Hi, we want to make a small six-axis collaborative robot arm for machine builders. They'd bolt it to their lathes, presses and packing stations to load, pack and inspect parts. People work beside it without a fence and teach it by hand, so contact has to stay within ISO/TS 15066 and no cable may hang outside the arm. Plan on 300 a year.

It has to carry 7 kg at 819 mm, measured from the shoulder axis to the tool face, turn every joint at 180°/s and repeat within ±0.05 mm. The base and the last two wrist joints need a full turn each way, the others at least 140° each way. Keep it under 26 kg with its mounting parts so that two people can lift it, and keep the wrist slim, because it reaches in between fixtures. The tool face is ISO 9409-1-50-4-M6, and grippers want 24 V at 1 A there. Some customers have pedestals with four M8 threads on a 140 mm circle and two 8 mm dowel holes on the same circle. Others have a bare bench with four M8 threads on an 80 mm circle. We need to fit both. Their cabinet gives 48 V DC and a CAN pair; stay within 350 W on average. It's dusty and splashy in there, so IP54. If the power fails the arm must not drop its load, and someone must be able to free a joint by hand.

We're a machine shop with a small assembly crew. We can only make and run moulds for pieces up to about 130 mm across, and the fitters need to build and test each joint on a bench before it goes on the arm.

The designer's answer:

**1. Loads of the stretched arm**

Links of 360 and 303.5 mm, plus a wrist that reaches √(113.5² + 107²) = 156 mm, put the tool face 819 mm from the shoulder axis, J2. There the payload asks 7 × 9.81 × 0.82 = 56 N m of J2. With estimated link masses, the arm's own weight adds 9.81 × (8.3 × 0.18 + 3.4 × 0.5 + 1.6 × 0.68 + 1.6 × 0.75 + 0.7 × 0.8) = 59 N m. So J2 must hold 115 N m. The elbow, J3, needs about 50 N m and the first wrist joint, J4, about 13 N m.

**2. Forearm beside the upper arm**

With both tubes in one plane, the 86 mm upper arm and 65 mm forearm would touch at about 120° of fold, short of the 140° asked. I step the forearm back 143.65 mm. That leaves 143.65 − 43 − 32.5 = 68 mm between the tubes, so they pass each other. The wrist meets the shoulder near 160°, and the controller stops the elbow just short of that.

**3. Two joint sizes, three of each**

One size for all six joints would be simplest to stock. But a link with a large joint weighs about 3 kg more than one with a small joint. Three of them near 0.7 m would add some 62 N m at J2, which makes 177 N m against the joint's rated 120 N m. So J1 to J3 share a 120 mm drum and J4 to J6 an 81 mm drum.

**4. Strain wave gears on frameless motors**

A planetary gear with 3 arcminutes of backlash would let the tool swing 0.7 mm at full reach, against ±0.05 mm asked. A strain wave gear avoids that. With the flexspline held and the circular spline driven, a 100:1 set turns 101:1.

| | J1 to J3 | J4 to J6 |
|---|---|---|
| Gear size | 25 | 17 |
| Motor, rated / peak | 1.6 / 2.7 N m | 0.5 / 0.8 N m |
| Times 101, before losses | 162 / 273 N m | 51 / 81 N m |
| Joint rating | 120 / 200 N m | 35 / 54 N m |

The ratings allow for 26 to 33 % of loss. Crossed rollers inside the reducer carry the tilt. On a 92 mm raceway, 200 N m is a couple of 2.2 kN, to be checked against the supplier's rating.

A stock size 17 reducer is 80 mm across and would need a drum of about 87 mm. I order the gear set with a 74 mm bearing ring, which keeps the wrist slim but makes it a special part.

**5. A pin brake that slips when overloaded**

At the motor, holding J2 takes 115 / 101 = 1.1 N m. A spring raises a 5 mm pin between the four teeth of a steel star when power fails, and a small solenoid pushes it down again. A friction brake would hold without play, but it needs a ring coil round the shaft, where the encoder sits.

The star is clamped between two dry linings, so a stop at speed does not jam the gear: 2 × 0.35 × 185 N × 18.6 mm = 2.4 N m, or about 240 N m at the joint. That is over the joint's 200 N m peak, so the supplier must state what the gear bears for a moment. The price is that a joint can move by up to 90° / 101 = 0.9° before the pin catches.

To free a joint, take the cap off and press the solenoid's knob. At J6 the light ring and its board come off first.

**6. Wires through the middle**

The brief asks for a full turn, not endless turning, so I need no slip rings. Two power wires and one CAN pair run from board to board through a tube on each axis, in a lined bore of 12 mm (wrist: 7 mm). One turn over 90 mm lengthens a wire by about 1 mm, and each harness has 6 mm of slack.

The same tube carries the output's angle back to the encoder. At 21 bits one step is 0.0025 mm at full reach.

**7. Couplings with screws from the side**

A flange bolted along the axis, with its screw heads in reach, would need a rim outside the drum. Instead, a spigot (104.5 mm across in the large joints) sits in a gauged socket, held by twelve radial M4 screws (sixteen M3 in the wrist). An O-ring seals the joint and a rubber band covers the heads. I estimate that friction carries 227 N m at the loosest fit, above the 200 N m peak. This has to be tested.

**8. Two ways to stand**

On a pedestal the foot bolts straight down through its four 9 mm holes and two dowels. Two round dowels have almost no play, so a small error in the holes' distance would keep them out. One is therefore a flatted pin: its lands are 2 mm wide and 0.02 mm under size, which allows an error of 0.01 × 8 / 2 = 0.04 mm. On a bench, a 12 mm plate goes between, with its own four holes on the 80 mm circle.

**Making**

- **Housings, foot, arms:** A356 sand castings with cores, heat-treated to T6, machined at seats and couplings, and painted. The arms are too large for our moulds, and the housings' inner rooms could not be drawn from a die.
- **Flanges, cable tubes, rear plates, tool parts:** turned 6061. Pilots that align the gear are H6/h5.
- **Motor shafts:** 42CrMo4, with ground seats.
- **Caps:** moulded polycarbonate; the largest is about 122 mm across. The bands are moulded NBR.
- **Brake stars and sheet plates:** laser-cut; the stars' bores are ground.
- **Bought:** reducers, motors, bearings, encoders, solenoids, seals, connectors and screws.

**Assembly and service**

1. Fit the front bearing and stator into the housing, then the rotor with its shaft, the rear plate and the reducer.
2. Set the brake's slip torque on the bench, then press its hub on while the shaft's front end can still be backed up.
3. Fit the output flange with its cable tube, the encoder, solenoid and drive board. Test the joint.
4. Bolt the foot down, plug J1 in and lower it on. Couple the rest outward, plugging in each harness under the next cap. At each coupling a band is slipped on first, and rolled over the screws once they are tight.
5. Tie the wires and close the caps.

For service, a cap's three screws open the electronics. To open the gear, uncouple the joint, take its drive board off, undo the tube's nut and remove the flange's screws; flange and tube draw out together.

**Check against the brief**

- **7 kg:** to be checked. On estimated masses J2 needs 115 of its 120 N m, so the links must be weighed. A load centred 100 mm beyond the tool face asks 115 + 7 = 122 N m, which is over the rating, so J2 needs a higher one or the links must get lighter. Bearings and couplings are to be tested.
- **819 mm:** met.
- **180°/s:** met by the motors' rating, to be proved. A winding rated for 3,000 rpm would give 178°/s, 1 % short. The motors are ordered with one rated for 3,030 rpm, at about 1 % more current: 3,030 × 6 / 101 = 180°/s.
- **±0.05 mm:** to be tested.
- **Ranges:** met by the joints, with 360° at J1, J5 and J6, 175° at J2 and J4, and nearly 160° at the elbow. Over a wide bench, though, the elbow meets the top when J2 is about 100° from upright. That misses the 140° asked; the buyer must say whether a narrow stand can go under the foot there. The life of the twisting wires is to be tested.
- **Under 26 kg:** met by estimate, 22.6 kg.
- **Slim wrist:** met, with drums 83 mm across at their fullest. Only the tool socket's cap stands out further, to 47 mm from the axis.
- **Tool face and bench:** met, with four M6 threads on a 50 mm circle round a 31.5 mm recess, and the plate's four 9 mm holes on 80 mm.
- **Pedestal:** the screws fit. The dowels enter where the holes' distance is true to 0.04 mm, foot and pedestal together; whether the customers' pedestals are that true has to be checked. The round dowel is m6 and can bind in an H7 hole, so its free half must be ground to slip in.
- **24 V, 1 A at the tool; 350 W average from 48 V:** to be tested.
- **IP54:** to be tested. Lip seals, O-rings and foam gaskets close every joint.
- **ISO/TS 15066:** missed at full speed, where J2 alone moves the tool at 3.14 × 0.82 = 2.6 m/s, far above the contact limits; slower, to be tested. Contact is sensed from motor current, which gear friction blurs. The controller therefore needs a safety-rated speed cap, set from measured contact forces and lifted only while a scanner finds nobody who could get to the arm before it has slowed down. That slows shared work. Whether one read head a joint and a single CAN pair can carry the safety rating has to be proved.
- **No outside cable on the arm:** met; only the supply plugs in at the foot, and a gripper's own lead at the tool.
- **Power failure:** missed at speed. From standstill the load is held, but the tool can sink by up to about 22 mm at full reach before the pins of J2, J3 and J4 catch. At full speed a pin has only 65 to 71° / 18,000°/s = 4 ms between two teeth to rise, so whether it catches is to be tested. If it does, from full downward speed the brake of J2 also slips by about 24°: with 2.5 kg m² for the geared rotor, an estimated ½ × 10.5 kg m² × 3.14² = 52 J against 240 − 115 = 125 N m. A capacitor on the 48 V line must keep the drives braking until the pins are sure to catch; its size and the length of that stop have to be worked out.
- **Freeing by hand:** to be tested. I estimate 20 N on the knob under full load. The freed arm can fall, so it must be propped first, and a warning to that effect has to be added.
- **Teaching by hand:** to be tested. The motors must carry the weight and make up for gear friction while a hand leads the arm.
- **300 a year:** not shown. It means 1,800 joints, and the crew's hours for them have to be worked out.
- **Moulds to 130 mm, bench-built joints:** met, with the largest cap at 122 mm and each joint a module of its own.

One weak spot remains in the couplings. The brake slips at 240 N m, and higher if its friction drifts up, while the loosest large coupling holds 227 N m by friction. Beyond that the screws themselves take the load. Either the slip torque is set lower, or a sum must show that screws and threads bear it.

The model below doesn't yet have the capacitor, the speed cap or the scanner. I won't release it without them, nor before the speed cap's safety rating is proved.

design.py (build123d, millimetres) builds the pieces and their assembly, and ends with product, the parts list, where each made piece names the folder of its shop programs. Its other words: bodies: what moves as one, the first standing still; joins: how the copies of a body hold; joints: a tree, each at 0 in the pose drawn; stops: copies that meet at the end of a range; couples: gears, screws, belts and cables; followers: pushed along until they touch; springs: their two ends; cables: drawn only; order: each copy with the way it comes from, and how far; show: about six seconds of the product at work; stands: false if it is held, hung or bolted down; mounted: what a wall, door or bench holds; yearly: how many are made in a year; spec: the ratings, loads, sizes and flows of such a product; drives: what moves each axis; tools: tool points with their payload; tolerances: datums, sizes and fits that matter, by piece. Part 1 of 3:

FILE: design.py
"""Six-axis collaborative arm, 7 kg at 819 mm: three large and three small joint modules, a foot and two cast arms."""

import math
from collections import defaultdict, namedtuple
from types import SimpleNamespace

from build123d import *


# ---------------------------------------------------------------- axes
SHOULDER_HEIGHT = 120.15  # mounting face to J2
SHOULDER_OFFSET = 144.15  # J1 to the middle of the upper arm
UPPER_ARM = 360  # J2 to J3
ELBOW_OFFSET = 143.65  # upper arm back to the forearm
FOREARM = 303.5  # J3 to J4
WRIST_OFFSET = 113.5  # forearm to J5, and J4 to J6
TOOL_FACE = 107  # J5 to the tool face
POSE = (-47, 50.5, 70.5, -18.5, 60, 30)  # J1 to J6, from the upright arm
LIMITS = (360, 175, 175, 175, 360, 360)  # to each side of the upright arm
SPEED = 180
RATIO = 101  # a 100:1 set, with the flexspline held and the circular spline driven
PAYLOAD = 7

# ---------------------------------------------------------------- joint modules
# A module's origin is where its axis meets its port's; x points to the port. "Front" sizes run toward the output, "rear" sizes toward the cap.
LARGE = SimpleNamespace(
    name="Large",
    r=60, belly=63, top=78, edge=8, seam=53, slant=8.5, cap_wall=2.5, panel=46,  # drum and cap
    out=SHOULDER_OFFSET - 64, port=64, ring=5.5, band=11.5, seat=58,  # coupling: faces, bright ring, and a rubber band as wide as a countersink needs
    socket=52.25, neck=43, depth=16, seam_screws=12, m=4, seam_screw=12,  # its spigot and radial screws
    room=57.5, port_room=55.5, port_wall=6, bulkhead=(12, 22), sleeve=47, sleeve_end=25, lug=10,  # cored housing
    unit=55, unit_top=44, unit_circle=51, unit_screw=30, screws=12, first_screw=0,  # reducer size 25
    spline=43, spline_face=56, spline_circle=38.5, flange_screws=16, flange_screw=12, pitch=31, race=46,  # its output side
    output_seal=(100, 112, 6), shaft_seal=(30, 37, 4),  # lip seals: shaft, bore and width
    stator=42.5, air_gap=26, stack=(-15, 5), winding=5,  # motor
    bearing=("6806", 30, 42, 7), shoulder=16.75, lip=18.5, shaft_end=13.5, flat=1.2, shaft_bore=10,  # motor shaft
    tube_bearing=("6703", 17, 23, 4), tube=9.5, tube_seat=9, tube_bore=6.5, nut=(16, 0.75, 19),  # cable tube, and its nut: thread, pitch and flats
    plate=5, plate_circle=48, plate_screw=12, recess=42, disc=55, notch=48, notches=dict(port=19, motor=11, encoder=5.5),  # rear plate
    star_face=33.5, barrel=16, barrel_flat=15, brake_ring=21, tooth=(3, 30), pin_circle=28,  # brake; a tooth's tip, and the radius of its flanks
    slip_spring=(3, 5.5, 185), slip_nut=2.5,  # its clutch: the spring's fitted and free height and newtons; the nut's height
    code=(15, 20), window=21, pillar_circle=51, pillar_m=3, pillars=((5, 8), (24, 5)), pillar_flats=5.5, cap_screw=10, finger=8, pad=(22, 36, 22),  # rear stack
    way=52, power_d=2.1, phase_d=2, plugs=dict(port=35, tube=17, motor=39, thermistor=44, encoder=42, brake=30), clamp_angle=180, cushion=4,  # wiring
    kinds=dict(port="harness", tube="harness", motor="motor"),
    size=25, motor="85 x 20, 48 V, 3030 rpm, 1.6 N m, peak 2.7 N m", rated=120, peak=200, grams=(105, 230, 160, 380, 480, 580, 180),
)
SMALL = SimpleNamespace(
    name="Small",
    r=40.5, belly=41.5, top=57, edge=5, seam=39, slant=11, cap_wall=2, panel=29,
    out=68, port=WRIST_OFFSET - 68, ring=4, band=9, seat=39,
    socket=34.25, neck=27, depth=12, seam_screws=16, m=3, seam_screw=10,
    room=37.5, port_room=36.5, port_wall=4, bulkhead=(16, 24), sleeve=28.5, sleeve_end=12, lug=8,
    unit=37, unit_top=41, unit_circle=34, unit_screw=25, screws=8, first_screw=22.5,  # the stock gear set of size 17, ordered with a flange of 74 in place of the usual 80
    spline=30, spline_face=50, spline_circle=27, flange_screws=8, flange_screw=10, pitch=21.5, race=28.5,
    output_seal=(65, 75, 5), shaft_seal=(17, 23, 3),
    stator=25, air_gap=15, stack=(-3, 11), winding=4,
    bearing=("6803", 17, 26, 5), shoulder=9.75, lip=11, shaft_end=7.75, flat=0.6, shaft_bore=6,
    tube_bearing=("6700", 10, 15, 4), tube=5.5, tube_seat=5, tube_bore=4, nut=(10, 0.5, 12),
    plate=4.5, plate_circle=29.5, plate_screw=10, recess=25, disc=36, notch=29.5, notches=dict(port=14, motor=11, encoder=5.5),
    star_face=18, barrel=10, barrel_flat=9.2, brake_ring=13.5, tooth=(2.5, 20), pin_circle=19.5,
    slip_spring=(2, 4, 70), slip_nut=2,
    code=(10.5, 14), window=15, pillar_circle=32.5, pillar_m=2.5, pillars=((5, 8), (20, 5)), pillar_flats=4.5, cap_screw=8, finger=6, pad=(15, 21, 15),
    way=33, power_d=1.5, phase_d=1.4, plugs=dict(port=20, tube=15, motor=23.5, thermistor=26, encoder=23, brake=22, light=18), clamp_angle=90, cushion=3,
    kinds=dict(port="small harness", tube="small harness", motor="small motor"),
    size=17, motor="50 x 14, 48 V, 3030 rpm, 0.5 N m, peak 0.8 N m", rated=35, peak=54, grams=(52, 85, 55, 173, 107, 130, 42),
)
SIZES = (LARGE, LARGE, LARGE, SMALL, SMALL, SMALL)

SLIP, PRESS, BOND = 0.04, 0.015, 0.025  # on the radius: a pilot's play, a ground press fit's interference, a bond line
RING_FIT, CLOSE_BOND = 0.004, 0.01  # on the radius: a bearing ring's interference on a ground seat; the bond line of what must run true
TRUE_FIT = 0.004  # on the radius, H6/h5: the pilots of reducer, output flange and rear plate, which with the bonds keep wave generator and cable tube within 0.02 of the gear's axis
COUPLING_FIT = 0.005  # on the radius, H6/g7: so close that the radial screws draw the socket onto the spigot, and friction carries the load
FLOAT_FIT, FLOAT_CORD = 0.008, 1  # on the radius, G6: the seat in which the tube bearing's outer ring slides; the O-ring that keeps that ring from creeping
CUT_PLAY = 0.12  # on the radius, round a laser-cut ring
SQUEEZED, GROOVE, CORD = 0.82, 1.4, 1.5  # an O-ring's gland, in cords: deep and wide; the cord of the still seals
REBATE = round(GROOVE * CORD, 1) + 0.5  # depth of the gland in a socket's mouth
STRETCH = 0.022  # a band's bore is moulded so much under its seat
LEAD = 0.5  # lead-in chamfer
RUN = 0.3  # gap between a flange and its housing
SINK = 0.1  # a countersunk head lies so far under its face
DOWEL, DOWEL_LENGTH, DOWEL_PROUD = 3, 8, 3
DRIVE_FIT = 0.02  # on the diameter: the H7 seat of a dowel or bush that only its fit keeps in is so much under size, and stays tight when warm
DOWEL_PLAY = 0.3  # in the support plate's second hole, which takes up the error in the dowels' distance
GASKET, GASKET_GAP, GASKET_WIDTH = 3, 2, 3.5  # foam: free, fitted, wide
PANEL_DEPTH = 0.8
CREASE = 2  # blend between drum and port
WAVE_SPRING = 1  # fitted height
SEAL_STOP, SEAL_BOSS, LIP_BITE = 1, 4, 0.15  # the shoulder behind a shaft seal and the wall round it; a lip is drawn so far into its shaft
WINDING_GAP = 1.2  # from the end turns to the rear plate
SUPPORT, BOARD, RETAINER = 3, 1.6, 1  # thicknesses in the rear stack
# The brake. A star of spring steel slips between two dry linings (friction 0.35), bonded to the hub's flange and to a keyed ring; a nut and a wave spring load them.
# The nut is set on the bench until the star slips at 2.4 N m (large) or 0.6 N m (small), and is locked: 240 N m at J2, twice what gravity asks with the payload.
# The star alone is stopped dead by the pin, with 0.2 J at full speed, which tooth and ring take up by bending: 2.3 kN on the pin, and 750 MPa in strip of 1400.
STAR_TEETH, STAR, STAR_GAP, STAR_CORNER = 4, 1.5, 0.5, 0.5
STAR_PLAY = 0.02  # on the radius: so close that the hub backs the ring up in a stop
LINING, PRELOAD_RING, HUB_FLANGE, HUB_NOSE = 0.5, 1, 1.7, 1.3
SLIP_PITCH, SLIP_TRAVEL, SPANNER_HOLE = 0.75, 1.2, 1.5  # the slip nut's thread, the spare thread ahead of it, and its holes for a pin spanner
PIN, PIN_PLAY, PIN_TRAVEL, PIN_BORE, PIN_LIFT = 5, 0.04, 2.5, 3.2, 0.3  # brake pin; pushed down, it stays so far off its hole's floor
BUSH, BUSH_LENGTH, VENT = 8, 8, 1.5  # drill bush DIN 179 A, in which the pin runs dry, and the vent under it
BUSH_SEAT, BUSH_LEAD = BUSH - DRIVE_FIT, 1  # the bush's lead-in is longer than what the reamer leaves at the seat's floor
SPRING_OUTER, SPRING_WIRE, SPRING_COILS, SPRING_FITTED, SPRING_FREE = 3, 0.25, 10, 5.8, 13  # 0.8 N with the pin set, 1.2 N with it pushed down
ARMATURE, SOLENOID, SOLENOID_LENGTH, SOLENOID_HOLES, CORE = 7, 13, 22, 18, (3, 18)
SOLENOID_OHMS, SOLENOID_PUSH = 80, 3.5  # newtons at full stroke, cold on 48 V; 1.8 at 80 C on 44 V, twice what spring, weight and friction ask
ROD, ROD_OFFSET, TAIL, KNOB = 2, 1.5, 4, (23, 25)  # the armature's rod bears on the pin outside the teeth; a finger on its knob frees the joint without power
STUD = 6  # of a pillar
HEAD_HOLES, HEAD_PEGS, PEG = 10, 17, 2  # the read head's screws, and the pegs that locate it
CODE_RING, CODE_HUB, NUT = 2, 2, 2.5  # output code ring: height of its track and of its hub, and the nut that clamps it
PAD = 5.5  # gap pad under the bridge, free
LINER, LINER_FLARE = 0.5, 0.6  # wall and lip of the sleeve in a cable tube
TIE_WIDTH, TIE_THICK, TIE_SPAN, TIE_DROP, TIE_HOLE = 2.5, 1, 8, 4, 3  # cable tie round three wires and the retaining plate
CLAMP_BORE, CLAMP_WIDTH, CLAMP_THICK, CLAMP_REACH = 6.4, 6, 1, 7.5  # P-clip
CUSHION = 7  # outside of the slit sleeve in it, free; the clip squeezes its wall by a quarter onto the three wires
WIRE_PITCH, BUS_D, LEAD_D, SENSOR_D, SENSOR_SIDE, BEND = 2.1, 1.5, 1.3, 1, -4, 3.2  # a bend's radius is counted in diameters
# Each board connector with its plug in it: thick, wide and high
PLUG_SIZES = {"harness": (6, 16, 16), "motor": (6, 12, 16), "small harness": (6.5, 11.5, 14), "small motor": (6.5, 9, 14), "signal": (4.5, 9, 7), "pair": (4.5, 5.5, 7)}
POWER_PINS = {"harness": (-4.6, 4.6), "motor": (-3.3, 0, 3.3), "small harness": (-3.75, 3.75), "small motor": (-2.5, 0, 2.5)}  # across a socket
POWER_HOLES = {"harness": 1.7, "motor": 1.7, "small harness": 1.2, "small motor": 1.2}
PLUG_ANGLES = dict(port=22, tube=275, motor=-23, thermistor=-52, encoder=80, brake=141, light=222)  # seen from the cap, from the port
NOTCH_CORNER = 2.5
BRAKE_ANGLE = 180
SPLINE_DOWEL_ANGLE = 180  # clocks the output flange on the circular spline
UNIT_DOWEL_ANGLE = 135  # clocks the reducer in the housing: between two of its screws, in a blind seat over a solid lug
PILLAR_ANGLES = (0, 120, 240)
PLATE_ANGLES, SUPPORT_DOWEL_ANGLES = (45, 135, 225, 315), (90, 270)

for j in (LARGE, SMALL):
    j.end = j.out - j.ring - j.band - RUN  # housing's front face
    j.land, j.bore = j.output_seal[0] / 2, j.output_seal[1] / 2
    j.spigot, j.spigot_r = j.depth - 0.5, j.socket - COUPLING_FIT
    j.floor = j.out - j.depth  # bottom of the flange's socket
    j.screw_line = j.ring + j.band / 2  # radial screws, from the coupling's face
    j.dowel_circle = (j.socket + j.neck) / 2
    j.seal_face = j.unit_top + j.m + 2  # the output seal stands clear of the reducer's screws
    j.shaft_seal_face = j.bulkhead[0] + j.bearing[3] + WAVE_SPRING + SEAL_STOP
    j.boss = (j.shaft_seal[1] / 2 + SEAL_BOSS, j.shaft_seal_face + j.shaft_seal[2])  # round the shaft seal: radius and top
    j.rebate = j.spigot_r + SQUEEZED * CORD
    j.wave = (j.unit_top, j.spline_face - 2)  # wave generator's seat
    j.web = j.winding - j.stack[0] + WINDING_GAP  # rear plate's face over the winding
    j.rear_bearing = 2 - j.stack[0]
    j.hub_foot = j.rear_bearing + j.bearing[3]
    j.well_floor = j.hub_foot + 1.5
    j.bush_top = j.star_face - STAR_GAP
    j.preload_face = j.star_face - LINING - PRELOAD_RING
    j.spring_foot = j.preload_face - j.slip_spring[0]
    j.hub_flange = j.star_face + STAR + LINING
    j.hub_end = j.hub_flange + HUB_FLANGE + HUB_NOSE
    j.hub_nose = j.code[0] + 0.5
    j.steady = j.hub_end - j.tube_bearing[3]  # the tube's shoulder, on which its bearing stands
    j.shaft_rear = j.steady - WAVE_SPRING + 0.2  # step in the hub's bore; the shaft ends 0.2 short of it
    j.code_face = j.hub_end + CODE_RING
    j.code_hub = j.tube_bearing[1] / 2 + 2.5
    j.nut_face = j.code_face + CODE_HUB
    j.tube_rear = j.nut_face + NUT
    j.thread_end = j.nut_face - j.nut[1] / 2
    j.deck = j.code_face + 0.5  # top of the support plate
    j.support = j.deck - SUPPORT
    j.clamp_circle, j.clamp_level = j.tube_seat + 4, j.floor + CLAMP_THICK + CLAMP_BORE / 2
    j.board = j.deck + j.pillars[0][0]
    j.retainer = j.board + BOARD + j.pillars[1][0]
    j.kinds.update(thermistor="pair", encoder="signal", brake="pair", light="signal")
ROD_REACH = LARGE.deck - LARGE.bush_top  # the same in both sizes

# ---------------------------------------------------------------- foot, arms, tool
PLATE_THICK, BENCH_CIRCLE = 12, 40
FOOT_R, FOOT_RIM, BOLT_CIRCLE, BOLT_SEAT = 79, 4, 70, 10  # 4 x 9 and 2 x 8 H7 on a circle of 140
FOOT_HEIGHT = SHOULDER_HEIGHT - LARGE.out
FOOT_SLOPE = ((76, 11), (68.5, 20), (62.5, 30))
BOLT_ANGLES, BASE_DOWEL_ANGLES = (45, 135, 225, 315), (90, 270)
BOLT_POCKET = (61.5, 30, 6.5)  # inner radius, width, corner
DOWEL_POCKET, DOWEL_SEAT = (63.5, 13, 5.5), 15
DOWEL_SLOT = (8.02, 10, 9)  # in the base plate, for the foot's second dowel: wide, long and deep
FLATTED_PIN = (2.8, 0.01)  # the foot's second dowel: its flats' distance from the axis, which leaves lands 2 wide, and the lands' play on the radius
BOSS_REACH, BOSS_WIDTH, BOSS_HEIGHT = 82, 44, 38
BOSS_WALL, BOSS_SIDE, BOSS_FLOOR = 7, 9, 9
FOOT_ROOM, FOOT_ROOF, COVER_R, COVER_DEPTH, COVER_THICK, COVER_CIRCLE = 52, 33, 63, 5, 1.5, 58.5
COVER_LAND = 55.6  # rebate for the cover's gasket
COVER_ANGLES = (22.5, 112.5, 202.5, 292.5)
SOCKET_HEIGHT, SOCKET_HOLE, SOCKET_SCREWS, HOOD = 21, 21, 30, 28  # rectangular connector, size 3A
SOCKET_LENGTH, HOOD_LENGTH, GLAND_LENGTH, SUPPLY_D = 26, 60, 22, 10
SOCKET_GASKET, SOCKET_FLANGE, HOOD_RIM = 1, 3.5, (5, 0.8)  # the gasket's and the flange's face; the hood's rim, long and proud
FOOT_LOOP, FOOT_PLUG = 30, 30  # radius of the spare turn of wire in the foot, and length of the plug in it

UPPER_R, UPPER_FLARE, ARM_WALL = 43, (21, 37), 4
UPPER_LENGTH = UPPER_ARM - 2 * LARGE.port
FORE_R, FORE_FLARE, ELBOW_END = 32.5, (16, 28), 105
FORE_END = FOREARM - SMALL.port
HEEL = ((-48, 123), (-28, 147), (0, 164), (38, 173.5))  # outside of the elbow: along the forearm, along J3
CROOK = ((60, 96), (63.5, 106), (74, 110))  # inside of the elbow
LABEL = (76, 55, 0.3)

# Tool face to ISO 9409-1-50-4-M6
NOSE_R, NOSE_LENGTH, RECESS_R, RECESS_DEPTH, TOOL_CIRCLE, TOOL_THREAD, TOOL_PIN, TOOL_PIN_ANGLE = 31.5, 6.5, 15.75, 6.5, 25, 10, 6, 45
TOOL_BODY, TOOL_LIP, TOOL_FLOOR, TOOL_COVER_CIRCLE = 38, 3, 92, 35.2
BUTTON_ANGLES, TOOL_SOCKET_ANGLE, BUTTON_LINE, BUTTON_HEAD, TOOL_SOCKET_HEAD = (-35, 35), 180, 84, 12, 10
FITTING_FACE, FITTING, FITTING_HEAD = 37.4, 10, 3.6  # flats on which the buttons and the socket seal; their threads' length and their heads' height
TOOL_BOARD_R, TOOL_PILLAR_CIRCLE, TOOL_PILLAR, TOOL_PLUG_CIRCLE, TOOL_HARNESS_CIRCLE = 23.5, 19.5, 6, 14.5, 17
TOOL_PILLAR_ANGLES = (0, 120, 240)
TOOL_LOOP, TOOL_BEND, LIGHT_LOOP, LIGHT_BEND = 21, 7, 7, 5  # radii of the spare turns of wire under the tool board and the light board, and of their end bends
END_CAP_TOP, LIGHT_TOP, TOP_BUTTON_R = 70, 74, 21
PRY_NOTCH, PRY_ANGLES = (38.2, 6, 1.2, 1), (0, 180)  # for a blade under the light ring: inner radius, width, corner and depth
LIGHT_BOARD, LIGHT_PILOT, LIGHT_SCREW, LIGHT_CORD, LIGHT_COLLAR = 60, 5.5, 16, 2, 68
LIGHT_MOUTH, LIGHT_HOLE = SMALL.r - 0.3 - SMALL.cap_wall, TOP_BUTTON_R + 0.25
LIGHT_GROOVE, LIGHT_GROOVE_R = (65.7, 65.7 + GROOVE * LIGHT_CORD), LIGHT_MOUTH - 0.05 - SQUEEZED * LIGHT_CORD
BEZEL_GROOVE, BEZEL_GROOVE_R = (70, 70 + GROOVE * CORD), LIGHT_HOLE - SQUEEZED * CORD

# ---------------------------------------------------------------- standard sizes
PITCH = {2: 0.4, 2.5: 0.45, 3: 0.5, 4: 0.7, 6: 1, 8: 1.25}
CLEARANCE = {2: 2.4, 2.5: 2.9, 3: 3.4, 4: 4.5, 8: 9}
HEAD = {2: 3.8, 2.5: 4.5, 3: 5.5, 4: 7, 8: 13}  # ISO 4762
KEY = {2: 1.5, 2.5: 2, 3: 2.5, 4: 3, 8: 6}
FLAT_HEAD = 2.24  # ISO 10642: head over thread
POINT = math.tan(math.radians(31))  # a 118 degree drill's point, over its radius
FLIP = Rot(180, 0, 0)
BOTTOM = (Align.CENTER, Align.CENTER, Align.MIN)


# ---------------------------------------------------------------- sketches and holes
def polar(r, angle, z=0):
    return Vector(r * math.cos(math.radians(angle)), r * math.sin(math.radians(angle)), z)


def frame(origin, z, x):
    return Location(Plane(origin=origin, z_dir=z, x_dir=x))


def spaced(count, first=0):
    return [first + k * 360 / count for k in range(count)]


def axial(r, angles, z, up=True):
    """Places on a circle, looking along +z or -z."""
    return [Rot(0, 0, a) * Pos(r, 0, z) * (Location() if up else FLIP) for a in angles]


def radial(r, angles, z):
    """Places on a circle, looking outward."""
    return [Rot(0, 0, a) * Pos(r, 0, z) * Rot(0, 90, 0) for a in angles]


def chamfered(points):
    """Corners (r, z), or (r, z, chamfer), as plain corners."""
    plain = []
    for k, p in enumerate(points):
        here = Vector(p[:2])
        sides = (points[k - 1], points[(k + 1) % len(points)]) if len(p) > 2 else ()
        plain += [here + (Vector(q[:2]) - here).normalized() * p[2] for q in sides] or [here]
    return [(round(p.X, 4), round(p.Y, 4)) for p in plain]


def section(points):
    """Half section of a turned piece, with its chamfers."""
    with BuildSketch(Plane.XZ, mode=Mode.PRIVATE) as sketch:
        Polygon(*chamfered(points), align=None)
    return sketch.sketch


def blended(points):
    """Half section of a cast or moulded piece: corners (r, z), or (r, z, radius)."""
    with BuildSketch(Plane.XZ, mode=Mode.PRIVATE) as sketch:
        Polygon(*[p[:2] for p in points], align=None)
        for p in points:
            if len(p) > 2:
                fillet(sketch.vertices().sort_by_distance(p[:2])[0], p[2])
    return sketch.sketch


def band(inner, outer, z0, z1):
    return section([(inner, z0), (outer, z0), (outer, z1), (inner, z1)])


# A set of like holes. d: as finished; depth: of the full diameter; tap: the thread's depth; sink: countersink; counter: counterbore and its depth.
Holes = namedtuple("Holes", "places d depth tap ream sink counter pitch", defaults=(0, False, 0, None, 0))


def tapped(places, m, length, pitch=0):
    return Holes(places, m, length + 2 * (pitch or PITCH[m]), tap=length, pitch=pitch)


def tapped_through(places, m, wall, pitch=0):
    return tapped(places, m, wall + 3 * (pitch or PITCH[m]), pitch)


def cleared(places, m, depth, counter=0):
    return Holes(places, CLEARANCE[m], depth, counter=(HEAD[m] + 0.5, counter) if counter else None)


def sunk(places, m, depth):
    return Holes(places, CLEARANCE[m], depth, sink=round(FLAT_HEAD * m + 2 * SINK, 2))


def reamed(places, d, depth):
    return Holes(places, d, depth, ream=True)


def dowel_seat(places, under=0):
    return reamed(places, DOWEL - under, DOWEL_LENGTH - DOWEL_PROUD + 1)


def dowel_fit(places):
    """Slips over a dowel with no play to speak of."""
    return reamed(places, DOWEL + 0.02, DOWEL_PROUD + 0.5)


def dowel_pocket(places):
    return Holes(places, DOWEL + 0.1, DOWEL_PROUD + 0.2)


def drill(*sets):
    """Cuts sets of holes from the part that is being built."""
    cutters = []
    for h in sets:
        core = (h.d - (h.pitch or PITCH[h.d])) / 2 if h.tap else h.d / 2
        if h.counter:
            mouth = [(h.counter[0] / 2, 0.5), (h.counter[0] / 2, -h.counter[1]), (core, -h.counter[1])]
        elif h.sink:
            mouth = [(h.sink / 2, 0.5), (h.sink / 2, 0), (core, core - h.sink / 2)]
        elif h.tap:
            mouth = [(h.d / 2, 0.5), (h.d / 2, -h.tap), (core, -h.tap)]
        else:
            mouth = [(core, 0.5)]
        cutter = Solid.revolve(section([(0, 0.5), *mouth, (core, -h.depth), (0, -h.depth - core * POINT)]).face(), 360, Axis.Z)
        cutters += [place * Rot(0, 0, 60) * cutter for place in h.places]
    add(cutters, mode=Mode.SUBTRACT)


# ---------------------------------------------------------------- the coupling
# Its frame lies in the joint face; the socket is below it, and the spigot of the piece above reaches down into it.
def seam_angles(j):
    return spaced(j.seam_screws, 180 / j.seam_screws)


def port_seam(j):
    return frame((j.port, 0, 0), (-1, 0, 0), (0, 0, -1))


def spigot_section(j):
    return section([(0, 1), (j.spigot_r, 1), (j.spigot_r, -j.spigot, LEAD), (0, -j.spigot)])


def spigot_holes(j, seam):
    return (tapped_through([seam * p for p in radial(j.socket, seam_angles(j), -j.screw_line)], j.m, j.socket - j.neck),
            dowel_seat([seam * p for p in axial(j.dowel_circle, [0], -j.spigot, up=False)]))


def socket_holes(j, seam):
    return (sunk([seam * p for p in radial(j.seat, seam_angles(j), -j.screw_line)], j.m, j.seat - j.socket + 0.5),
            dowel_pocket([seam * p for p in axial(j.dowel_circle, [0], -j.depth)]))


def band_outline(j):
    bore = round(j.seat * (1 - STRETCH), 1)
    return [(bore, -j.ring), (j.r + 0.2, -j.ring, 0.5), (j.r + 0.2, -j.ring - j.band, 0.5), (bore, -j.ring - j.band)]


def make_band(j):
    with BuildPart() as part:
        revolve(blended(band_outline(j)), Axis.Z)
    return part.part


def seam_ring_outline(j):
    return [(j.seat + BOND, 0), (j.r, 0, 0.3), (j.r, -j.ring), (j.seat + BOND, -j.ring, 0.3)]


def make_seam_ring(j):
    with BuildPart() as part:
        revolve(section(seam_ring_outline(j)), Axis.Z)
    return part.part


# ---------------------------------------------------------------- housing and cap
def drum_arc(j, inset=0):
    """The swelling side of a drum, from its front face to the cap's rounded edge."""
    return (j.r - inset, j.end), (j.belly - inset, (j.end - j.top + j.edge) / 2), (j.r - inset, j.edge - j.top)


def seam_plane(j, gap=0):
    """The slanted face between housing and cap, looking toward the cap."""
    way = Vector(-math.sin(math.radians(j.slant)), 0, -math.cos(math.radians(j.slant)))
    return Plane(Vector(0, 0, -j.seam) + way * gap, x_dir=way.cross(Vector(0, 1, 0)), z_dir=way)


def drum(j, front=0, port=0):
    """Drum and port as one body; front and port lengthen them."""
    arc = drum_arc(j)
    with BuildPart() as part:
        with BuildSketch(Plane.XZ):
            with BuildLine():
                ThreePointArc(*arc)
                Polyline(arc[2], (0, arc[2][1]), (0, j.end + front), *[(j.r, j.end + front)] * bool(front), arc[0])
            make_face()
        revolve(axis=Axis.Z)
        add(Rot(0, 0, 180) * part.part, mode=Mode.REPLACE)
        with BuildSketch(Plane.YZ.rotated((90, 0, 0))):
            Circle(j.r - 0.1)
        extrude(amount=j.port + port)
        fillet(part.edges(Select.LAST).filter_by(GeomType.BSPLINE), CREASE)
    return part.part


def housing_room(j, stock=0):
    """The cored room round the motor's sleeve, behind it and in the port"""
    wall, rim, far = j.bulkhead[0], -j.sleeve_end - stock, -j.top - 10
    with BuildPart() as part:
        with BuildSketch(Plane.XY.offset(wall - 1)) as lobes:
            Rectangle(min(j.port - j.port_wall, j.r - 1), 2 * j.r, align=(Align.MIN, Align.CENTER))  # two lobes, with no fin of sand between them
            Circle(j.r, mode=Mode.SUBTRACT)
            fillet([v for v in lobes.vertices() if abs(v.Y) < j.r - 1], 2.5)
        extrude(amount=j.r)
        with Locations((0, 0, far)):
            Box(j.port - j.port_wall, 2 * j.r, wall - far, align=(Align.MIN, Align.CENTER, Align.MIN))
        with BuildSketch(Plane.YZ):
            Circle(j.port_room)
        extrude(amount=j.port, mode=Mode.INTERSECT)
        with BuildSketch(Plane.YZ):
            Circle(j.neck)
        extrude(amount=j.port + j.depth + 10)
        revolve(blended([(0, rim), (j.sleeve + 1, rim), (j.sleeve + 1, wall, 3), (j.r, wall), (j.r, j.out), (0, j.out)]), Axis.Z, mode=Mode.SUBTRACT)
        revolve(blended([(0, rim), (j.sleeve, rim), (j.sleeve, wall, 2.5), (j.room, wall, 2.5), (j.room, far), (0, far)]), Axis.Z)
        with BuildSketch(Plane.XY.offset(rim)):
            for angle in (*PLATE_ANGLES, BRAKE_ANGLE):
                reach = j.room + 1 if 90 < angle < 270 else j.plate_circle
                SlotCenterPoint(polar((j.stator + reach) / 2 - 2, angle), polar(reach, angle), j.lug)
        extrude(amount=wall - rim + 1, mode=Mode.SUBTRACT)
        with Locations(axial(j.stator, [-PLUG_ANGLES["motor"]], rim - 1)):
            Box(2 * (j.sleeve - j.stator + 1.5), j.notches["motor"], j.stack[0] - 0.5 - (rim - 1), align=BOTTOM)  # way for the motor's leads
    return part.part


def housing_bores(j):
    """The machined inside, from the front to the sleeve's end"""
    (b0, b1), (boss, top), seat, seal = j.bulkhead, j.boss, j.bearing[2] / 2, j.shaft_seal[1] / 2
    spring = j.shaft_seal_face - SEAL_STOP
    return [(0, j.end), (j.bore + LEAD, j.end), (j.bore, j.end - LEAD), (j.bore, j.seal_face), (j.unit, j.seal_face), (j.unit, b1), (boss, b1), (boss, top),
            (seal, top, 0.3), (seal, j.shaft_seal_face), (seal - SEAL_STOP, j.shaft_seal_face), (seal - SEAL_STOP, spring),
            (seat, spring), (seat, b0, LEAD), (j.stator - 1, b0), (j.stator - 1, j.stack[1]), (j.stator, j.stack[1]),
            (j.stator, LEAD - j.sleeve_end), (j.stator + LEAD, -j.sleeve_end), (0, -j.sleeve_end)]


def unit_angles(j):
    return spaced(j.screws, j.first_screw)


def housing_holes(j):
    b0, b1 = j.bulkhead
    return dict(front=(tapped_through(axial(j.unit_circle, unit_angles(j), b1), j.m, b1 - b0),
                       dowel_seat(axial(j.unit_circle, [UNIT_DOWEL_ANGLE], b1))),
                rear=(tapped(axial(j.plate_circle, PLATE_ANGLES, -j.sleeve_end, up=False), j.m, j.plate_screw - j.plate + 1.5),
                      dowel_seat(axial(j.plate_circle, [BRAKE_ANGLE], -j.sleeve_end, up=False))),
                port=spigot_holes(j, port_seam(j)))


def make_housing(j):
    with BuildPart() as part:
        add(drum(j))
        split(bisect_by=seam_plane(j), keep=Keep.BOTTOM)
        revolve(port_seam(j) * spigot_section(j), Axis.X)
        add(housing_room(j), mode=Mode.SUBTRACT)
        revolve(section(housing_bores(j)), Axis.Z, mode=Mode.SUBTRACT)
        drill(*sum(housing_holes(j).values(), ()))
    return part.part


def cap_body(j, inset=0, tall=False):
    """A cap's outside, or with inset its inside, run on past the seam; z points away from the housing."""
    side = [(r, -z) for r, z in drum_arc(j, inset)]
    top, corner = j.top - inset, j.edge - inset
    crown = (j.r - j.edge, top)
    face = [crown, (j.panel + 2 * PANEL_DEPTH, top), (j.panel, top - PANEL_DEPTH), (0, top - PANEL_DEPTH)]
    with BuildPart() as part:
        with BuildSketch(Plane.XZ):
            with BuildLine():
                ThreePointArc(*side)
                if tall:
                    face = [side[2], (j.r - 0.3, END_CAP_TOP), (0, END_CAP_TOP)]
                else:
                    RadiusArc(side[2], crown, -corner)
                Polyline(*face, (0, side[0][1]), side[0])
            make_face()
        revolve(axis=Axis.Z)
    return part.part


def cap_rim(j, gap=GASKET_GAP):
    return Plane(FLIP * seam_plane(j, gap).location)


def cap_boss(j):
    """A screw boss, from the retaining plate up into the cap's floor."""
    seat, r = j.retainer + RETAINER, HEAD[j.pillar_m] / 2 + 2
    return section([(0, seat), (r, seat), (r + 0.15, j.top), (0, j.top)])


def cap_screw_seat(j):
    return j.top - j.pillar_m - 0.3


def cap_hole(j, tall=False):
    seat, r, head = j.retainer + RETAINER, CLEARANCE[j.pillar_m] / 2, HEAD[j.pillar_m] / 2 + 0.25
    if tall:
        return section([(0, seat), (r, seat), (r + 0.1, LIGHT_BOARD), (0, LIGHT_BOARD)])
    return section([(0, seat), (r, seat), (r + 0.05, cap_screw_seat(j)), (head, cap_screw_seat(j)), (head + 0.1, j.top + 0.5), (0, j.top + 0.5)])


def cap_room(j):
    """The inside of a cap, round its screw bosses."""
    with BuildPart() as part:
        add(cap_body(j, j.cap_wall))
        for place in axial(j.pillar_circle, PILLAR_ANGLES, 0):
            revolve(place * cap_boss(j), Axis(place), mode=Mode.SUBTRACT)
    return part.part


def cap_holes(j, tall=False):
    return [place * Solid.revolve(cap_hole(j, tall).face(), 360, Axis.Z) for place in axial(j.pillar_circle, PILLAR_ANGLES, 0)]


def make_cap(j):
    with BuildPart() as part:
        add(cap_body(j))
        add(cap_room(j), mode=Mode.SUBTRACT)
        split(bisect_by=cap_rim(j), keep=Keep.TOP)
        add(cap_holes(j), mode=Mode.SUBTRACT)
    return part.part


def light_well(j=SMALL):
    """The room for the light board in the end cap, round its three bosses."""
    floor, boss = j.top - PANEL_DEPTH / 2, CLEARANCE[j.pillar_m] / 2 + 1.6
    with BuildPart() as part:
        revolve(blended([(0, floor), (LIGHT_MOUTH - 0.2, floor, 0.6), (LIGHT_MOUTH, END_CAP_TOP - LEAD), (LIGHT_MOUTH + LEAD, END_CAP_TOP), (0, END_CAP_TOP)]), Axis.Z)
        for place in axial(j.pillar_circle, PILLAR_ANGLES, 0):
            revolve(place * section([(0, floor - 1), (boss + 0.1, floor - 1), (boss, LIGHT_BOARD), (0, LIGHT_BOARD)]), Axis(place), mode=Mode.SUBTRACT)
        with Locations(polar(j.plugs["light"], PLUG_ANGLES["light"], j.top - PANEL_DEPTH - j.cap_wall)):
            Cone(6, 6.1, j.cap_wall + PANEL_DEPTH, align=BOTTOM)  # the light board's plug passes here
        add(cap_holes(j, tall=True))
    return part.part


def make_end_cap(j=SMALL):
    """The longer cap of J6."""
    with BuildPart() as part:
        add(cap_body(j, tall=True))
        add(cap_room(j), mode=Mode.SUBTRACT)
        split(bisect_by=cap_rim(j), keep=Keep.TOP)
        add(light_well(), mode=Mode.SUBTRACT)
    return part.part


def gasket_ovals(j):
    """Half axes of the gasket's outer and inner edge."""
    stretch = 1 / math.cos(math.radians(j.slant))
    outer = (j.r + j.belly) / 2 - 0.4
    return [(r * stretch, r) for r in (outer, outer - GASKET_WIDTH)]


def gasket_shift(j):
    """The drum is fuller where the seam lies low."""
    return -(j.belly - j.r) / 4


def make_gasket(j):
    outer, inner = gasket_ovals(j)
    with BuildPart() as part:
        with BuildSketch():
            Ellipse(*outer)
            Ellipse(*inner, mode=Mode.SUBTRACT)
        extrude(amount=GASKET)
    return part.part


def light_ring_outline(j=SMALL):
    """Pushed into the end cap over its two O-rings; it is prised off at its two notches to reach the cap's screws."""
    pilot, under, (z0, z1) = LIGHT_MOUTH - 0.4, END_CAP_TOP - LIGHT_PILOT, LIGHT_GROOVE
    return [(LIGHT_HOLE, LIGHT_TOP), (j.r - 5, LIGHT_TOP), (j.r - 2, LIGHT_TOP - 1), (j.r - 0.5, LIGHT_TOP - 2.5), (j.r - 0.3, END_CAP_TOP), (pilot, END_CAP_TOP),
            (pilot, z1), (LIGHT_GROOVE_R, z1), (LIGHT_GROOVE_R, z0), (pilot, z0), (pilot, under, 0.3), (pilot - 4, under), (pilot - 4, LIGHT_COLLAR), (LIGHT_HOLE, LIGHT_COLLAR, LEAD)]


def make_light_ring():
    inner, width, corner, depth = PRY_NOTCH
    with BuildPart() as part:
        revolve(section(light_ring_outline()), Axis.Z)
        with BuildSketch(Plane.XY.offset(END_CAP_TOP)):
            with Locations(axial(inner + 5, PRY_ANGLES, 0)):
                RectangleRounded(10, width, corner)
        extrude(amount=depth, mode=Mode.SUBTRACT)
    return part.part


# ---------------------------------------------------------------- output flange, cable tube, motor shaft
def flange_outline(j):
    """The output seal runs on the land, which is hard-anodised and polished."""
    rim, shoulder, step, skirt = j.seal_face - 1, j.seal_face + j.output_seal[2] + 0.5, j.end + RUN, j.bore - RUN
    return [(j.tube_seat, j.spline_face, 0.3), (j.spline, j.spline_face), (j.spline, rim, LEAD), (j.land, rim, 0.8), (j.land, shoulder), (skirt, shoulder, LEAD),
            (skirt, step), (j.seat, step, 0.3), (j.seat, j.out - j.ring), (j.r, j.out - j.ring), (j.r, j.out, 0.3),
            (j.rebate, j.out, LEAD), (j.rebate, j.out - REBATE), (j.socket, j.out - REBATE, 0.3), (j.socket, j.floor), (j.tube_seat, j.floor, LEAD)]


def clamp_place(j):
    """The P-clip on a flange's floor; the wires run through it along x"""
    return axial(j.clamp_circle, [j.clamp_angle], j.floor)[0]


def spline_angles(j):
    return spaced(j.flange_screws, 180 / j.flange_screws)


def flange_dowel_seat(j):
    """Blind in the large flange; through the small one's thinner floor, where the next spigot stands over it"""
    seat, floor = dowel_seat(axial(j.spline_circle, [SPLINE_DOWEL_ANGLE], j.spline_face, up=False)), j.floor - j.spline_face
    return seat if seat.depth < floor else reamed(seat.places, DOWEL, floor + 1)


def flange_holes(j):
    return (cleared(axial(j.spline_circle, spline_angles(j), j.floor), j.m, j.floor - j.spline_face + 0.5, counter=j.m + 0.2),
            flange_dowel_seat(j), *socket_holes(j, Pos(0, 0, j.out)), tapped([clamp_place(j) * Pos(0, CLAMP_REACH)], 2.5, 3.7))


def make_flange(j):
    with BuildPart() as part:
        revolve(section(flange_outline(j)), Axis.Z)
        drill(*flange_holes(j))
    return part.part


def tube_outline(j):
    """Bonded into the flange on a centring jig; at the rear, bearing and code ring slide on and a nut holds them, so that flange and tube draw out as one."""
    front, journal, thread, step = j.tube_seat - CLOSE_BOND, j.tube_bearing[1] / 2 - TRUE_FIT, j.nut[0] / 2, 2 * j.nut[1] - j.nut_face
    tail = [(journal, step), (thread, step)] if thread < journal else []
    return [(j.tube_bore, j.floor - LEAD, 0.3), (front, j.floor - LEAD, 0.3), (front, j.spline_face), (j.tube, j.spline_face), (j.tube, -j.steady),
            (journal, -j.steady), *tail, (min(thread, journal), -j.tube_rear, 0.4), (j.tube_bore, -j.tube_rear, 0.3)]


def make_tube(j):
    with BuildPart() as part:
        revolve(section(tube_outline(j)), Axis.Z)
    return part.part


def shaft_seats(j):
    """The ground seats, as radius, from and to: wave generator, the seal's land (under size, so that the bearing passes), front bearing, rear bearing, brake hub."""
    journal, end, free, step = j.bearing[1] / 2 + RING_FIT, j.shaft_end + PRESS, j.shaft_seal_face - SEAL_STOP, 0.3 - j.hub_foot
    return ((end, *j.wave), (j.shaft_seal[0] / 2 - SLIP, free, j.wave[0]), (journal, j.bulkhead[0], free),
            (journal, step, -j.rear_bearing), (end, 0.2 - j.shaft_rear, step))


def shaft_outline(j, stock=0):
    (end, *_), (land, *_), (journal, _, free), (_, step, _), (_, tail, _) = shaft_seats(j)
    collar, land, journal, end = j.stack[1] + 1, land + stock, journal + stock, end + stock
    return [(j.shaft_bore, j.wave[1], 0.3), (end, j.wave[1], LEAD), (end, j.wave[0]), (land, j.wave[0], 0.3), (land, free + 0.1), (journal, free), (journal, j.bulkhead[0]),
            (j.shoulder, j.bulkhead[0]), (j.shoulder, collar + 2), (j.shoulder + 1.5, collar + 2), (j.shoulder + 1.5, collar), (j.shoulder, collar), (j.shoulder, -j.rear_bearing, 0.3),
            (journal, -j.rear_bearing), (journal, step, 0.3), (end, step), (end, tail, LEAD), (j.shaft_bore, tail, 0.3)]


def make_shaft(j):
    with BuildPart() as part:
        revolve(section(shaft_outline(j)), Axis.Z)
        with Locations((j.shaft_end - j.flat, 0, j.wave[0])):
            Box(5, 2 * j.shaft_end, j.wave[1] - j.wave[0], align=(Align.MIN, Align.CENTER, Align.MIN), mode=Mode.SUBTRACT)  # drives the wave generator
    return part.part


# ---------------------------------------------------------------- rear stack; z points toward the cap
def notch_sketch(j, names):
    """The wires' ways through the rim of a disc; the port's lets a harness pass with its plug on."""
    with BuildSketch(mode=Mode.PRIVATE) as sketch:
        for name in names:
            with Locations(axial(j.notch + 10, [PLUG_ANGLES[name]], 0)):
                RectangleRounded(20, j.notches[name], NOTCH_CORNER)
    return sketch.sketch


def rear_plate_outline(j):
    """A cup: its floor holds the rear bearing and the brake's bush, and its rim carries the support plate and leads the bridge's heat to the housing."""
    seat, pilot, floor, well = j.bearing[2] / 2 + CLOSE_BOND, j.stator - TRUE_FIT, j.well_floor, j.brake_ring + 0.7
    return [(seat, j.rear_bearing, LEAD), (j.air_gap, j.rear_bearing, 0.3), (j.air_gap, j.web), (pilot, j.web, LEAD), (pilot, j.sleeve_end), (j.disc, j.sleeve_end, 0.3),
            (j.disc, j.support, 0.3), (j.recess, j.support, 0.3), (j.recess, j.bush_top), (well, j.bush_top, 0.3), (well, floor), (j.lip, floor), (j.lip, j.hub_foot), (seat, j.hub_foot)]


def rear_plate_holes(j):
    rim = j.support - j.sleeve_end
    return (cleared(axial(j.plate_circle, PLATE_ANGLES, j.support), j.m, rim + 0.5, counter=rim - j.plate),
            dowel_seat(axial(j.pillar_circle, SUPPORT_DOWEL_ANGLES, j.support), DRIVE_FIT),
            tapped(axial(j.pillar_circle, PILLAR_ANGLES, j.support), j.pillar_m, j.pillars[0][1] - SUPPORT + 1),
            dowel_pocket(axial(j.plate_circle, [BRAKE_ANGLE], j.sleeve_end, up=False)),
            Holes(axial(j.pin_circle, [BRAKE_ANGLE], j.web, up=False), VENT, j.bush_top - BUSH_LENGTH - j.web + 0.5))


def pin_place(j):
    """The floor of the bush's seat."""
    return axial(j.pin_circle, [BRAKE_ANGLE], j.bush_top - BUSH_LENGTH)[0]


def make_rear_plate(j):
    with BuildPart() as part:
        revolve(section(rear_plate_outline(j)), Axis.Z)
        extrude(notch_sketch(j, ("port", "motor")), j.support, mode=Mode.SUBTRACT)
        with Locations(pin_place(j)):
            Cylinder(BUSH_SEAT / 2, BUSH_LENGTH, align=BOTTOM, mode=Mode.SUBTRACT)
        drill(*rear_plate_holes(j))
    return part.part


def hub_seats(j):
    """The ground bores, as radius, from and to: for the shaft, and for the cable tube's bearing."""
    return (j.shaft_end, j.hub_foot, j.shaft_rear), (j.tube_bearing[2] / 2 + FLOAT_FIT, j.shaft_rear, j.hub_end)


def hub_groove(j):
    """For the O-ring round the tube's bearing, as radius, from and to."""
    middle, half = (j.steady + j.hub_end) / 2, GROOVE * FLOAT_CORD / 2
    return j.tube_bearing[2] / 2 + SQUEEZED * FLOAT_CORD, middle - half, middle + half


def hub_outline(j, stock=0):
    """A puller grips it under the flange."""
    (root, z0, z1), back = hub_groove(j), j.hub_flange + HUB_FLANGE
    bore, seat = (r - stock for r, _, _ in hub_seats(j))
    return [(bore, j.hub_foot, LEAD), (j.barrel, j.hub_foot, LEAD), (j.barrel, j.hub_flange), (j.brake_ring, j.hub_flange), (j.brake_ring, back), (j.hub_nose, back),
            (j.hub_nose, j.hub_end, 0.3), (seat, j.hub_end, 0.3), (seat, z1), (root, z1), (root, z0), (seat, z0), (seat, j.shaft_rear), (bore, j.shaft_rear)]


def make_brake_hub(j):
    with BuildPart() as part:
        revolve(section(hub_outline(j)), Axis.Z)
        with Locations(axial(j.barrel_flat, (0, 180), j.hub_foot)):
            Box(5, 2 * j.barrel, j.star_face - j.hub_foot, align=(Align.MIN, Align.CENTER, Align.MIN), mode=Mode.SUBTRACT)  # key the preload ring
    return part.part


def preload_sketch(j):
    with BuildSketch(mode=Mode.PRIVATE) as bore:
        Circle(j.barrel + CUT_PLAY)
        Rectangle(2 * (j.barrel_flat + CUT_PLAY), 3 * j.barrel, mode=Mode.INTERSECT)
    with BuildSketch(mode=Mode.PRIVATE) as sketch:
        Circle(j.brake_ring)
        add(bore.sketch, mode=Mode.SUBTRACT)
    return sketch.sketch


def make_preload_ring(j):
    with BuildPart() as part:
        extrude(preload_sketch(j), PRELOAD_RING)
    return part.part


def slip_nut_outline(j, core=0):
    """core: how far the thread's crests stand into the bore."""
    mouth = [core] * bool(core)
    return [(j.barrel - core, 0, *mouth), (j.brake_ring, 0, 0.3), (j.brake_ring, j.slip_nut, 0.3), (j.barrel - core, j.slip_nut, *mouth)]


def spanner_holes(j):
    return Holes(axial((j.barrel + j.brake_ring) / 2, (90, 270), 0, up=False), SPANNER_HOLE, j.slip_nut + 0.5)


def make_slip_nut(j):
    with BuildPart() as part:
        revolve(section(slip_nut_outline(j)), Axis.Z)
        drill(spanner_holes(j))
    return part.part


def star_sketch(j, stock=0):
    """The teeth reach the pin's middle. Each flank is one arc from the tip, tangent to the ring, so that the root is wide and has no notch."""
    (tip, flank), pitch = j.tooth, 360 / STAR_TEETH
    corner, centre = math.hypot(j.pin_circle, tip / 2), j.brake_ring + flank
    half_tip = math.degrees(math.atan2(tip / 2, j.pin_circle))
    half_root = half_tip + math.degrees(math.acos((centre ** 2 + corner ** 2 - flank ** 2) / (2 * centre * corner)))
    with BuildSketch(mode=Mode.PRIVATE) as sketch:
        with BuildLine():
            for angle in spaced(STAR_TEETH, pitch / 2):
                RadiusArc(polar(j.brake_ring, angle - half_root), polar(corner, angle - half_tip), flank)
                Line(polar(corner, angle - half_tip), polar(corner, angle + half_tip))
                RadiusArc(polar(corner, angle + half_tip), polar(j.brake_ring, angle + half_root), flank)
                CenterArc((0, 0), j.brake_ring, angle + half_root, pitch - 2 * half_root)
        make_face()
        fillet([v for v in sketch.vertices() if Vector(v).length > j.pin_circle], STAR_CORNER)
        Circle(j.barrel + STAR_PLAY - stock, mode=Mode.SUBTRACT)
    return sketch.sketch


def make_brake_star(j):
    with BuildPart() as part:
        extrude(star_sketch(j), STAR)
    return part.part


def solenoid_place(j, z=0):
    return axial(j.pin_circle + ROD_OFFSET, [BRAKE_ANGLE], z)[0]


def head_place(j, z=0):
    return axial(j.window + 4, [PLUG_ANGLES["encoder"]], z)[0]


def pair(place, spacing, z=0):
    return [place * Pos(0, side * spacing / 2, z) for side in (-1, 1)]


def support_sketch(j):
    with BuildSketch(mode=Mode.PRIVATE) as sketch:
        Circle(j.disc)
        Circle(j.window, mode=Mode.SUBTRACT)
        add(notch_sketch(j, ("port", "motor")), mode=Mode.SUBTRACT)
    return sketch.sketch

def support_holes(j):
    """The dowel by the read head locates the plate, the far one keeps it from turning, and two pegs locate the head; only the solenoid's rod passes through, so no blow of the brake reaches it."""
    through, head, (near, far) = SUPPORT + 0.5, head_place(j, SUPPORT), axial(j.pillar_circle, SUPPORT_DOWEL_ANGLES, SUPPORT)
    return (cleared(axial(j.pillar_circle, PILLAR_ANGLES, SUPPORT), j.pillar_m, through), Holes([solenoid_place(j, SUPPORT)], ROD + 1, through),
            dowel_fit([near]), Holes([far], DOWEL + DOWEL_PLAY, through), reamed(pair(head, HEAD_PEGS), PEG, through),
            tapped_through(pair(solenoid_place(j, SUPPORT), SOLENOID_HOLES) + pair(head, HEAD_HOLES), 2, SUPPORT))


def make_support_plate(j):
    with BuildPart() as part:
        extrude(support_sketch(j), SUPPORT)
        drill(*support_holes(j))
    return part.part


def drive_board_sketch(j):
    with BuildSketch(mode=Mode.PRIVATE) as sketch:
        Circle(j.disc)
        Circle(j.tube_bore + 2, mode=Mode.SUBTRACT)
        add(notch_sketch(j, j.notches), mode=Mode.SUBTRACT)
        with Locations(solenoid_place(j) * Pos(20, 0)):
            SlotCenterToCenter(40, SOLENOID + 1, mode=Mode.SUBTRACT)
    return sketch.sketch


def board_holes(circle, angles, m):
    return Holes(axial(circle, angles, BOARD), m + 0.2, BOARD + 0.5)


def plug_place(j, name, z=0):
    return axial(j.plugs[name], [PLUG_ANGLES[name]], z)[0]


def power_holes(kind, place):
    return Holes([place * Pos(0, y, BOARD) for y in POWER_PINS[kind]], POWER_HOLES[kind], BOARD + 0.5)


def make_drive_board(j):
    with BuildPart() as part:
        extrude(drive_board_sketch(j), BOARD)
        drill(board_holes(j.pillar_circle, PILLAR_ANGLES, j.pillar_m), *[power_holes(j.kinds[name], plug_place(j, name)) for name in ("port", "tube", "motor")])
    return part.part


def tie_places(j, z=0):
    """Over the crowns of the two harness loops."""
    return [axial((j.plugs[name] + end) / 2, [PLUG_ANGLES[name]], z)[0] for name, end in (("tube", 0), ("port", j.way))]


def retainer_sketch(j):
    """The harness is tied to it, so that no twist or pull reaches the plugs; it also centres the cap."""
    rim = j.r - j.cap_wall - 0.8
    with BuildSketch(mode=Mode.PRIVATE) as sketch:
        Circle(rim)
        with Locations([polar(j.pillar_circle, a) for a in PILLAR_ANGLES]):
            Circle(CLEARANCE[j.pillar_m] / 2, mode=Mode.SUBTRACT)
        with Locations([polar(j.plugs.get("light", j.pin_circle), a + PLUG_ANGLES["light"]) for a in PILLAR_ANGLES]):
            Circle(j.r / 6, mode=Mode.SUBTRACT)
        with Locations([p for place in tie_places(j) for p in pair(place, TIE_SPAN + TIE_THICK)]):
            Circle(TIE_HOLE / 2, mode=Mode.SUBTRACT)
        with Locations(solenoid_place(j)):
            Circle(j.finger, mode=Mode.SUBTRACT)  # over the brake's knob
    return sketch.sketch


def make_retainer(j):
    with BuildPart() as part:
        extrude(retainer_sketch(j), RETAINER)
    return part.part


def brake_pin_outline(stock=0):
    """Hollow for its spring; drawn pushed down, level with the bush."""
    r = (PIN - PIN_PLAY) / 2 + stock
    return [(PIN_BORE / 2, PIN_LIFT), (r, PIN_LIFT, 0.2), (r, BUSH_LENGTH, 0.2), (0, BUSH_LENGTH), (0, SPRING_FITTED), (PIN_BORE / 2, SPRING_FITTED)]


def make_brake_pin():
    with BuildPart() as part:
        revolve(section(brake_pin_outline()), Axis.Z)
    return part.part


def make_brake_spring():
    with BuildPart() as part:
        revolve(band(SPRING_OUTER / 2 - SPRING_WIRE, SPRING_OUTER / 2, 0, SPRING_FITTED), Axis.Z)
    return part.part


def make_light_board(j=SMALL):
    with BuildPart() as part:
        Cylinder(j.disc, BOARD, align=BOTTOM)
        drill(board_holes(j.pillar_circle, PILLAR_ANGLES, j.pillar_m))
    return part.part


TOOL_HARNESS = axial(TOOL_HARNESS_CIRCLE, [-SMALL.clamp_angle], 0)[0]


def make_tool_board():
    with BuildPart() as part:
        Cylinder(TOOL_BOARD_R, BOARD, align=BOTTOM)
        drill(board_holes(TOOL_PILLAR_CIRCLE, TOOL_PILLAR_ANGLES, 2.5), power_holes("small harness", TOOL_HARNESS))
    return part.part


# ---------------------------------------------------------------- base plate and foot
FOOT_SEAM = frame((0, 0, FOOT_HEIGHT), (0, 0, -1), (-1, 0, 0))
SOCKET_PLACE = frame((BOSS_REACH, 0, SOCKET_HEIGHT), (1, 0, 0), (0, 0, 1))


def base_plate_outline():
    return [(0, 0), (FOOT_R, 0, LEAD), (FOOT_R, PLATE_THICK, LEAD), (0, PLATE_THICK)]


def base_plate_holes():
    through = PLATE_THICK + 1
    return (tapped_through(axial(BOLT_CIRCLE, BOLT_ANGLES, PLATE_THICK), 8, PLATE_THICK), reamed(axial(BOLT_CIRCLE, BASE_DOWEL_ANGLES[:1], PLATE_THICK), 8, through),
            cleared(axial(BENCH_CIRCLE, spaced(4), PLATE_THICK), 8, through, counter=8))


def make_base_plate():
    width, length, depth = DOWEL_SLOT
    with BuildPart() as part:
        revolve(section(base_plate_outline()), Axis.Z)
        with BuildSketch(axial(BOLT_CIRCLE, BASE_DOWEL_ANGLES[1:], PLATE_THICK)[0]):
            SlotOverall(length, width)
        extrude(amount=-depth, mode=Mode.SUBTRACT)
        drill(*base_plate_holes())
    return part.part


def foot_body(stock=0):
    """The flared foot with its two bosses."""
    lean = math.tan(math.radians(2))
    with BuildPart() as part:
        with BuildSketch(Plane.XZ):
            with BuildLine():
                Spline((FOOT_R - FOOT_RIM * lean, FOOT_RIM), *FOOT_SLOPE, (LARGE.r, FOOT_HEIGHT), tangents=[(-0.1, 1), (-0.08, 1)])
                Polyline((LARGE.r, FOOT_HEIGHT), *[(LARGE.r - stock * lean, FOOT_HEIGHT + stock)] * bool(stock), (0, FOOT_HEIGHT + stock), (0, -stock),
                         (FOOT_R + stock * lean, -stock), (FOOT_R - FOOT_RIM * lean, FOOT_RIM))
            make_face()
        revolve(axis=Axis.Z)
        with BuildPart():
            with BuildSketch(Plane.YZ):
                with Locations((0, -stock)):
                    Trapezoid(BOSS_WIDTH + 2 * stock * lean, BOSS_HEIGHT + stock, 88, align=(Align.CENTER, Align.MIN))
                fillet(vertices().group_by(Axis.Y)[-1], 2)
            extrude(amount=BOSS_REACH + 2 * stock, both=True)
    return part.part


def foot_room(past=0):
    """The cored room in the foot and its bosses"""
    top = FOOT_HEIGHT + LARGE.depth + past
    with BuildPart() as part:
        revolve(blended([(0, -past), (FOOT_ROOM, -past), (FOOT_ROOM - 1, FOOT_ROOF, 4), (LARGE.neck, FOOT_ROOF, 2), (LARGE.neck, top), (0, top)]), Axis.Z)
        with BuildPart() as lobes:
            with Locations((0, 0, BOSS_FLOOR)):
                Box(2 * (BOSS_REACH - BOSS_WALL), BOSS_WIDTH - 2 * BOSS_SIDE, FOOT_ROOF - 0.5 - BOSS_FLOOR, align=BOTTOM)
            fillet(lobes.edges(), 3)
    return part.part


def foot_holes():
    return dict(under=(cleared(axial(BOLT_CIRCLE, BOLT_ANGLES, 0, up=False), 8, BOLT_SEAT + 0.5), reamed(axial(BOLT_CIRCLE, BASE_DOWEL_ANGLES, 0, up=False), 8, DOWEL_SEAT + 1),
                       tapped(axial(COVER_CIRCLE, COVER_ANGLES, COVER_DEPTH, up=False), 3, 8)),
                boss=(Holes([SOCKET_PLACE], SOCKET_HOLE, BOSS_WALL + 4), tapped(pair(SOCKET_PLACE, SOCKET_SCREWS), 3, 7)),
                spigot=spigot_holes(LARGE, FOOT_SEAM))


def make_foot():
    with BuildPart() as part:
        add(foot_body())
        revolve(FOOT_SEAM * spigot_section(LARGE), Axis.Z)
        add(foot_room(), mode=Mode.SUBTRACT)
        Cylinder(COVER_R, COVER_DEPTH, align=BOTTOM, mode=Mode.SUBTRACT)
        Cylinder(COVER_LAND, COVER_DEPTH + GASKET_GAP, align=BOTTOM, mode=Mode.SUBTRACT)
        for (inner, width, corner), angles, seat in ((BOLT_POCKET, BOLT_ANGLES, BOLT_SEAT), (DOWEL_POCKET, BASE_DOWEL_ANGLES, DOWEL_SEAT)):
            with BuildSketch(Plane.XY.offset(seat)):
                with Locations(axial(inner + 20, angles, 0)):
                    RectangleRounded(40, width, corner)
            extrude(amount=FOOT_HEIGHT, mode=Mode.SUBTRACT)
        drill(*sum(foot_holes().values(), ()))
    return part.part


def foot_cover_sketch():
    with BuildSketch(mode=Mode.PRIVATE) as sketch:
        Circle(COVER_R - 0.3)
        with Locations([polar(COVER_CIRCLE, a) for a in COVER_ANGLES]):
            Circle(CLEARANCE[3] / 2, mode=Mode.SUBTRACT)
    return sketch.sketch


def make_foot_cover():
    with BuildPart() as part:
        extrude(foot_cover_sketch(), COVER_THICK)
    return part.part


FOOT_GASKET = (COVER_LAND - 0.2, COVER_LAND - 0.2 - GASKET_WIDTH)


def make_foot_gasket():
    with BuildPart() as part:
        with BuildSketch():
            Circle(FOOT_GASKET[0])
            Circle(FOOT_GASKET[1], mode=Mode.SUBTRACT)
        extrude(amount=GASKET)
    return part.part


# ---------------------------------------------------------------- arms
UPPER_SEAMS = (FLIP, Pos(0, 0, UPPER_LENGTH))
ELBOW_SEAM = Pos(0, 0, LARGE.out)
WRIST_SEAM = frame((FORE_END, 0, ELBOW_OFFSET), (1, 0, 0), (0, 0, 1))


def flare(j, tube, stations):
    """An arm's outside from under the band to its tube, in a coupling's frame."""
    return [(j.r, -j.ring - j.band), (j.r, -stations[0], j.r / 10), (tube, -stations[1], j.r / 4)]


def arm_socket(j):
    """The machined end of an arm."""
    return [(j.neck - 2, -j.depth), (j.socket, -j.depth), (j.socket, -REBATE), (j.rebate, -REBATE), (j.rebate, 0, LEAD), (j.seat, 0, 0.3), (j.seat, -j.ring - j.band), (j.r + 2, -j.ring - j.band), (j.r + 2, 5), (j.neck - 2, 5)]


def both_ends(half):
    return [(p[0], -p[1], *p[2:]) for p in half] + [(p[0], UPPER_LENGTH + p[1], *p[2:]) for p in half[::-1]]


def upper_arm_bore():
    return [(LARGE.neck, 0), (LARGE.neck, -UPPER_FLARE[0] - 2, 10), (UPPER_R - ARM_WALL, -UPPER_FLARE[1], 10)]


def upper_arm_holes():
    return (*socket_holes(LARGE, UPPER_SEAMS[0]), *socket_holes(LARGE, UPPER_SEAMS[1]))


def make_upper_arm():
    with BuildPart() as part:
        revolve(blended(both_ends([(LARGE.r, 0), *flare(LARGE, UPPER_R, UPPER_FLARE)[1:]]) + both_ends(upper_arm_bore())[::-1]), Axis.Z)
        for seam in UPPER_SEAMS:
            revolve(seam * section(arm_socket(LARGE)), Axis.Z, mode=Mode.SUBTRACT)
        drill(*upper_arm_holes())
    return part.part


def elbow(inset=0):
    """The bend of the forearm: circles from its crook to its heel. With inset, the room inside it."""
    ends = [(0, 1), (1, 0)]
    with BuildLine(mode=Mode.PRIVATE):
        heel = Spline((-LARGE.r, LARGE.out), *HEEL, (ELBOW_END, ELBOW_OFFSET + FORE_R), tangents=ends)
        crook = Spline((LARGE.r, LARGE.out), *CROOK, (ELBOW_END, ELBOW_OFFSET - FORE_R), tangents=ends)
    arcs = []
    for k in range(17):
        a, b = (Vector(p.X, 0, p.Y) for p in (crook @ (k / 16), heel @ (k / 16)))
        middle, r = (a + b) / 2, (a - b).length / 2 - inset
        across = (a - b).normalized() * r
        arcs.append(Edge.make_three_point_arc(middle + across, middle + Vector(0, r, 0), middle - across))
    side = Shell.make_loft([Wire([arc]) for arc in arcs]).face()
    return Solid(Shell([side, side.mirror(Plane.XZ), *(Face(Wire([arc, arc.mirror(Plane.XZ)])) for arc in (arcs[0], arcs[-1]))]))
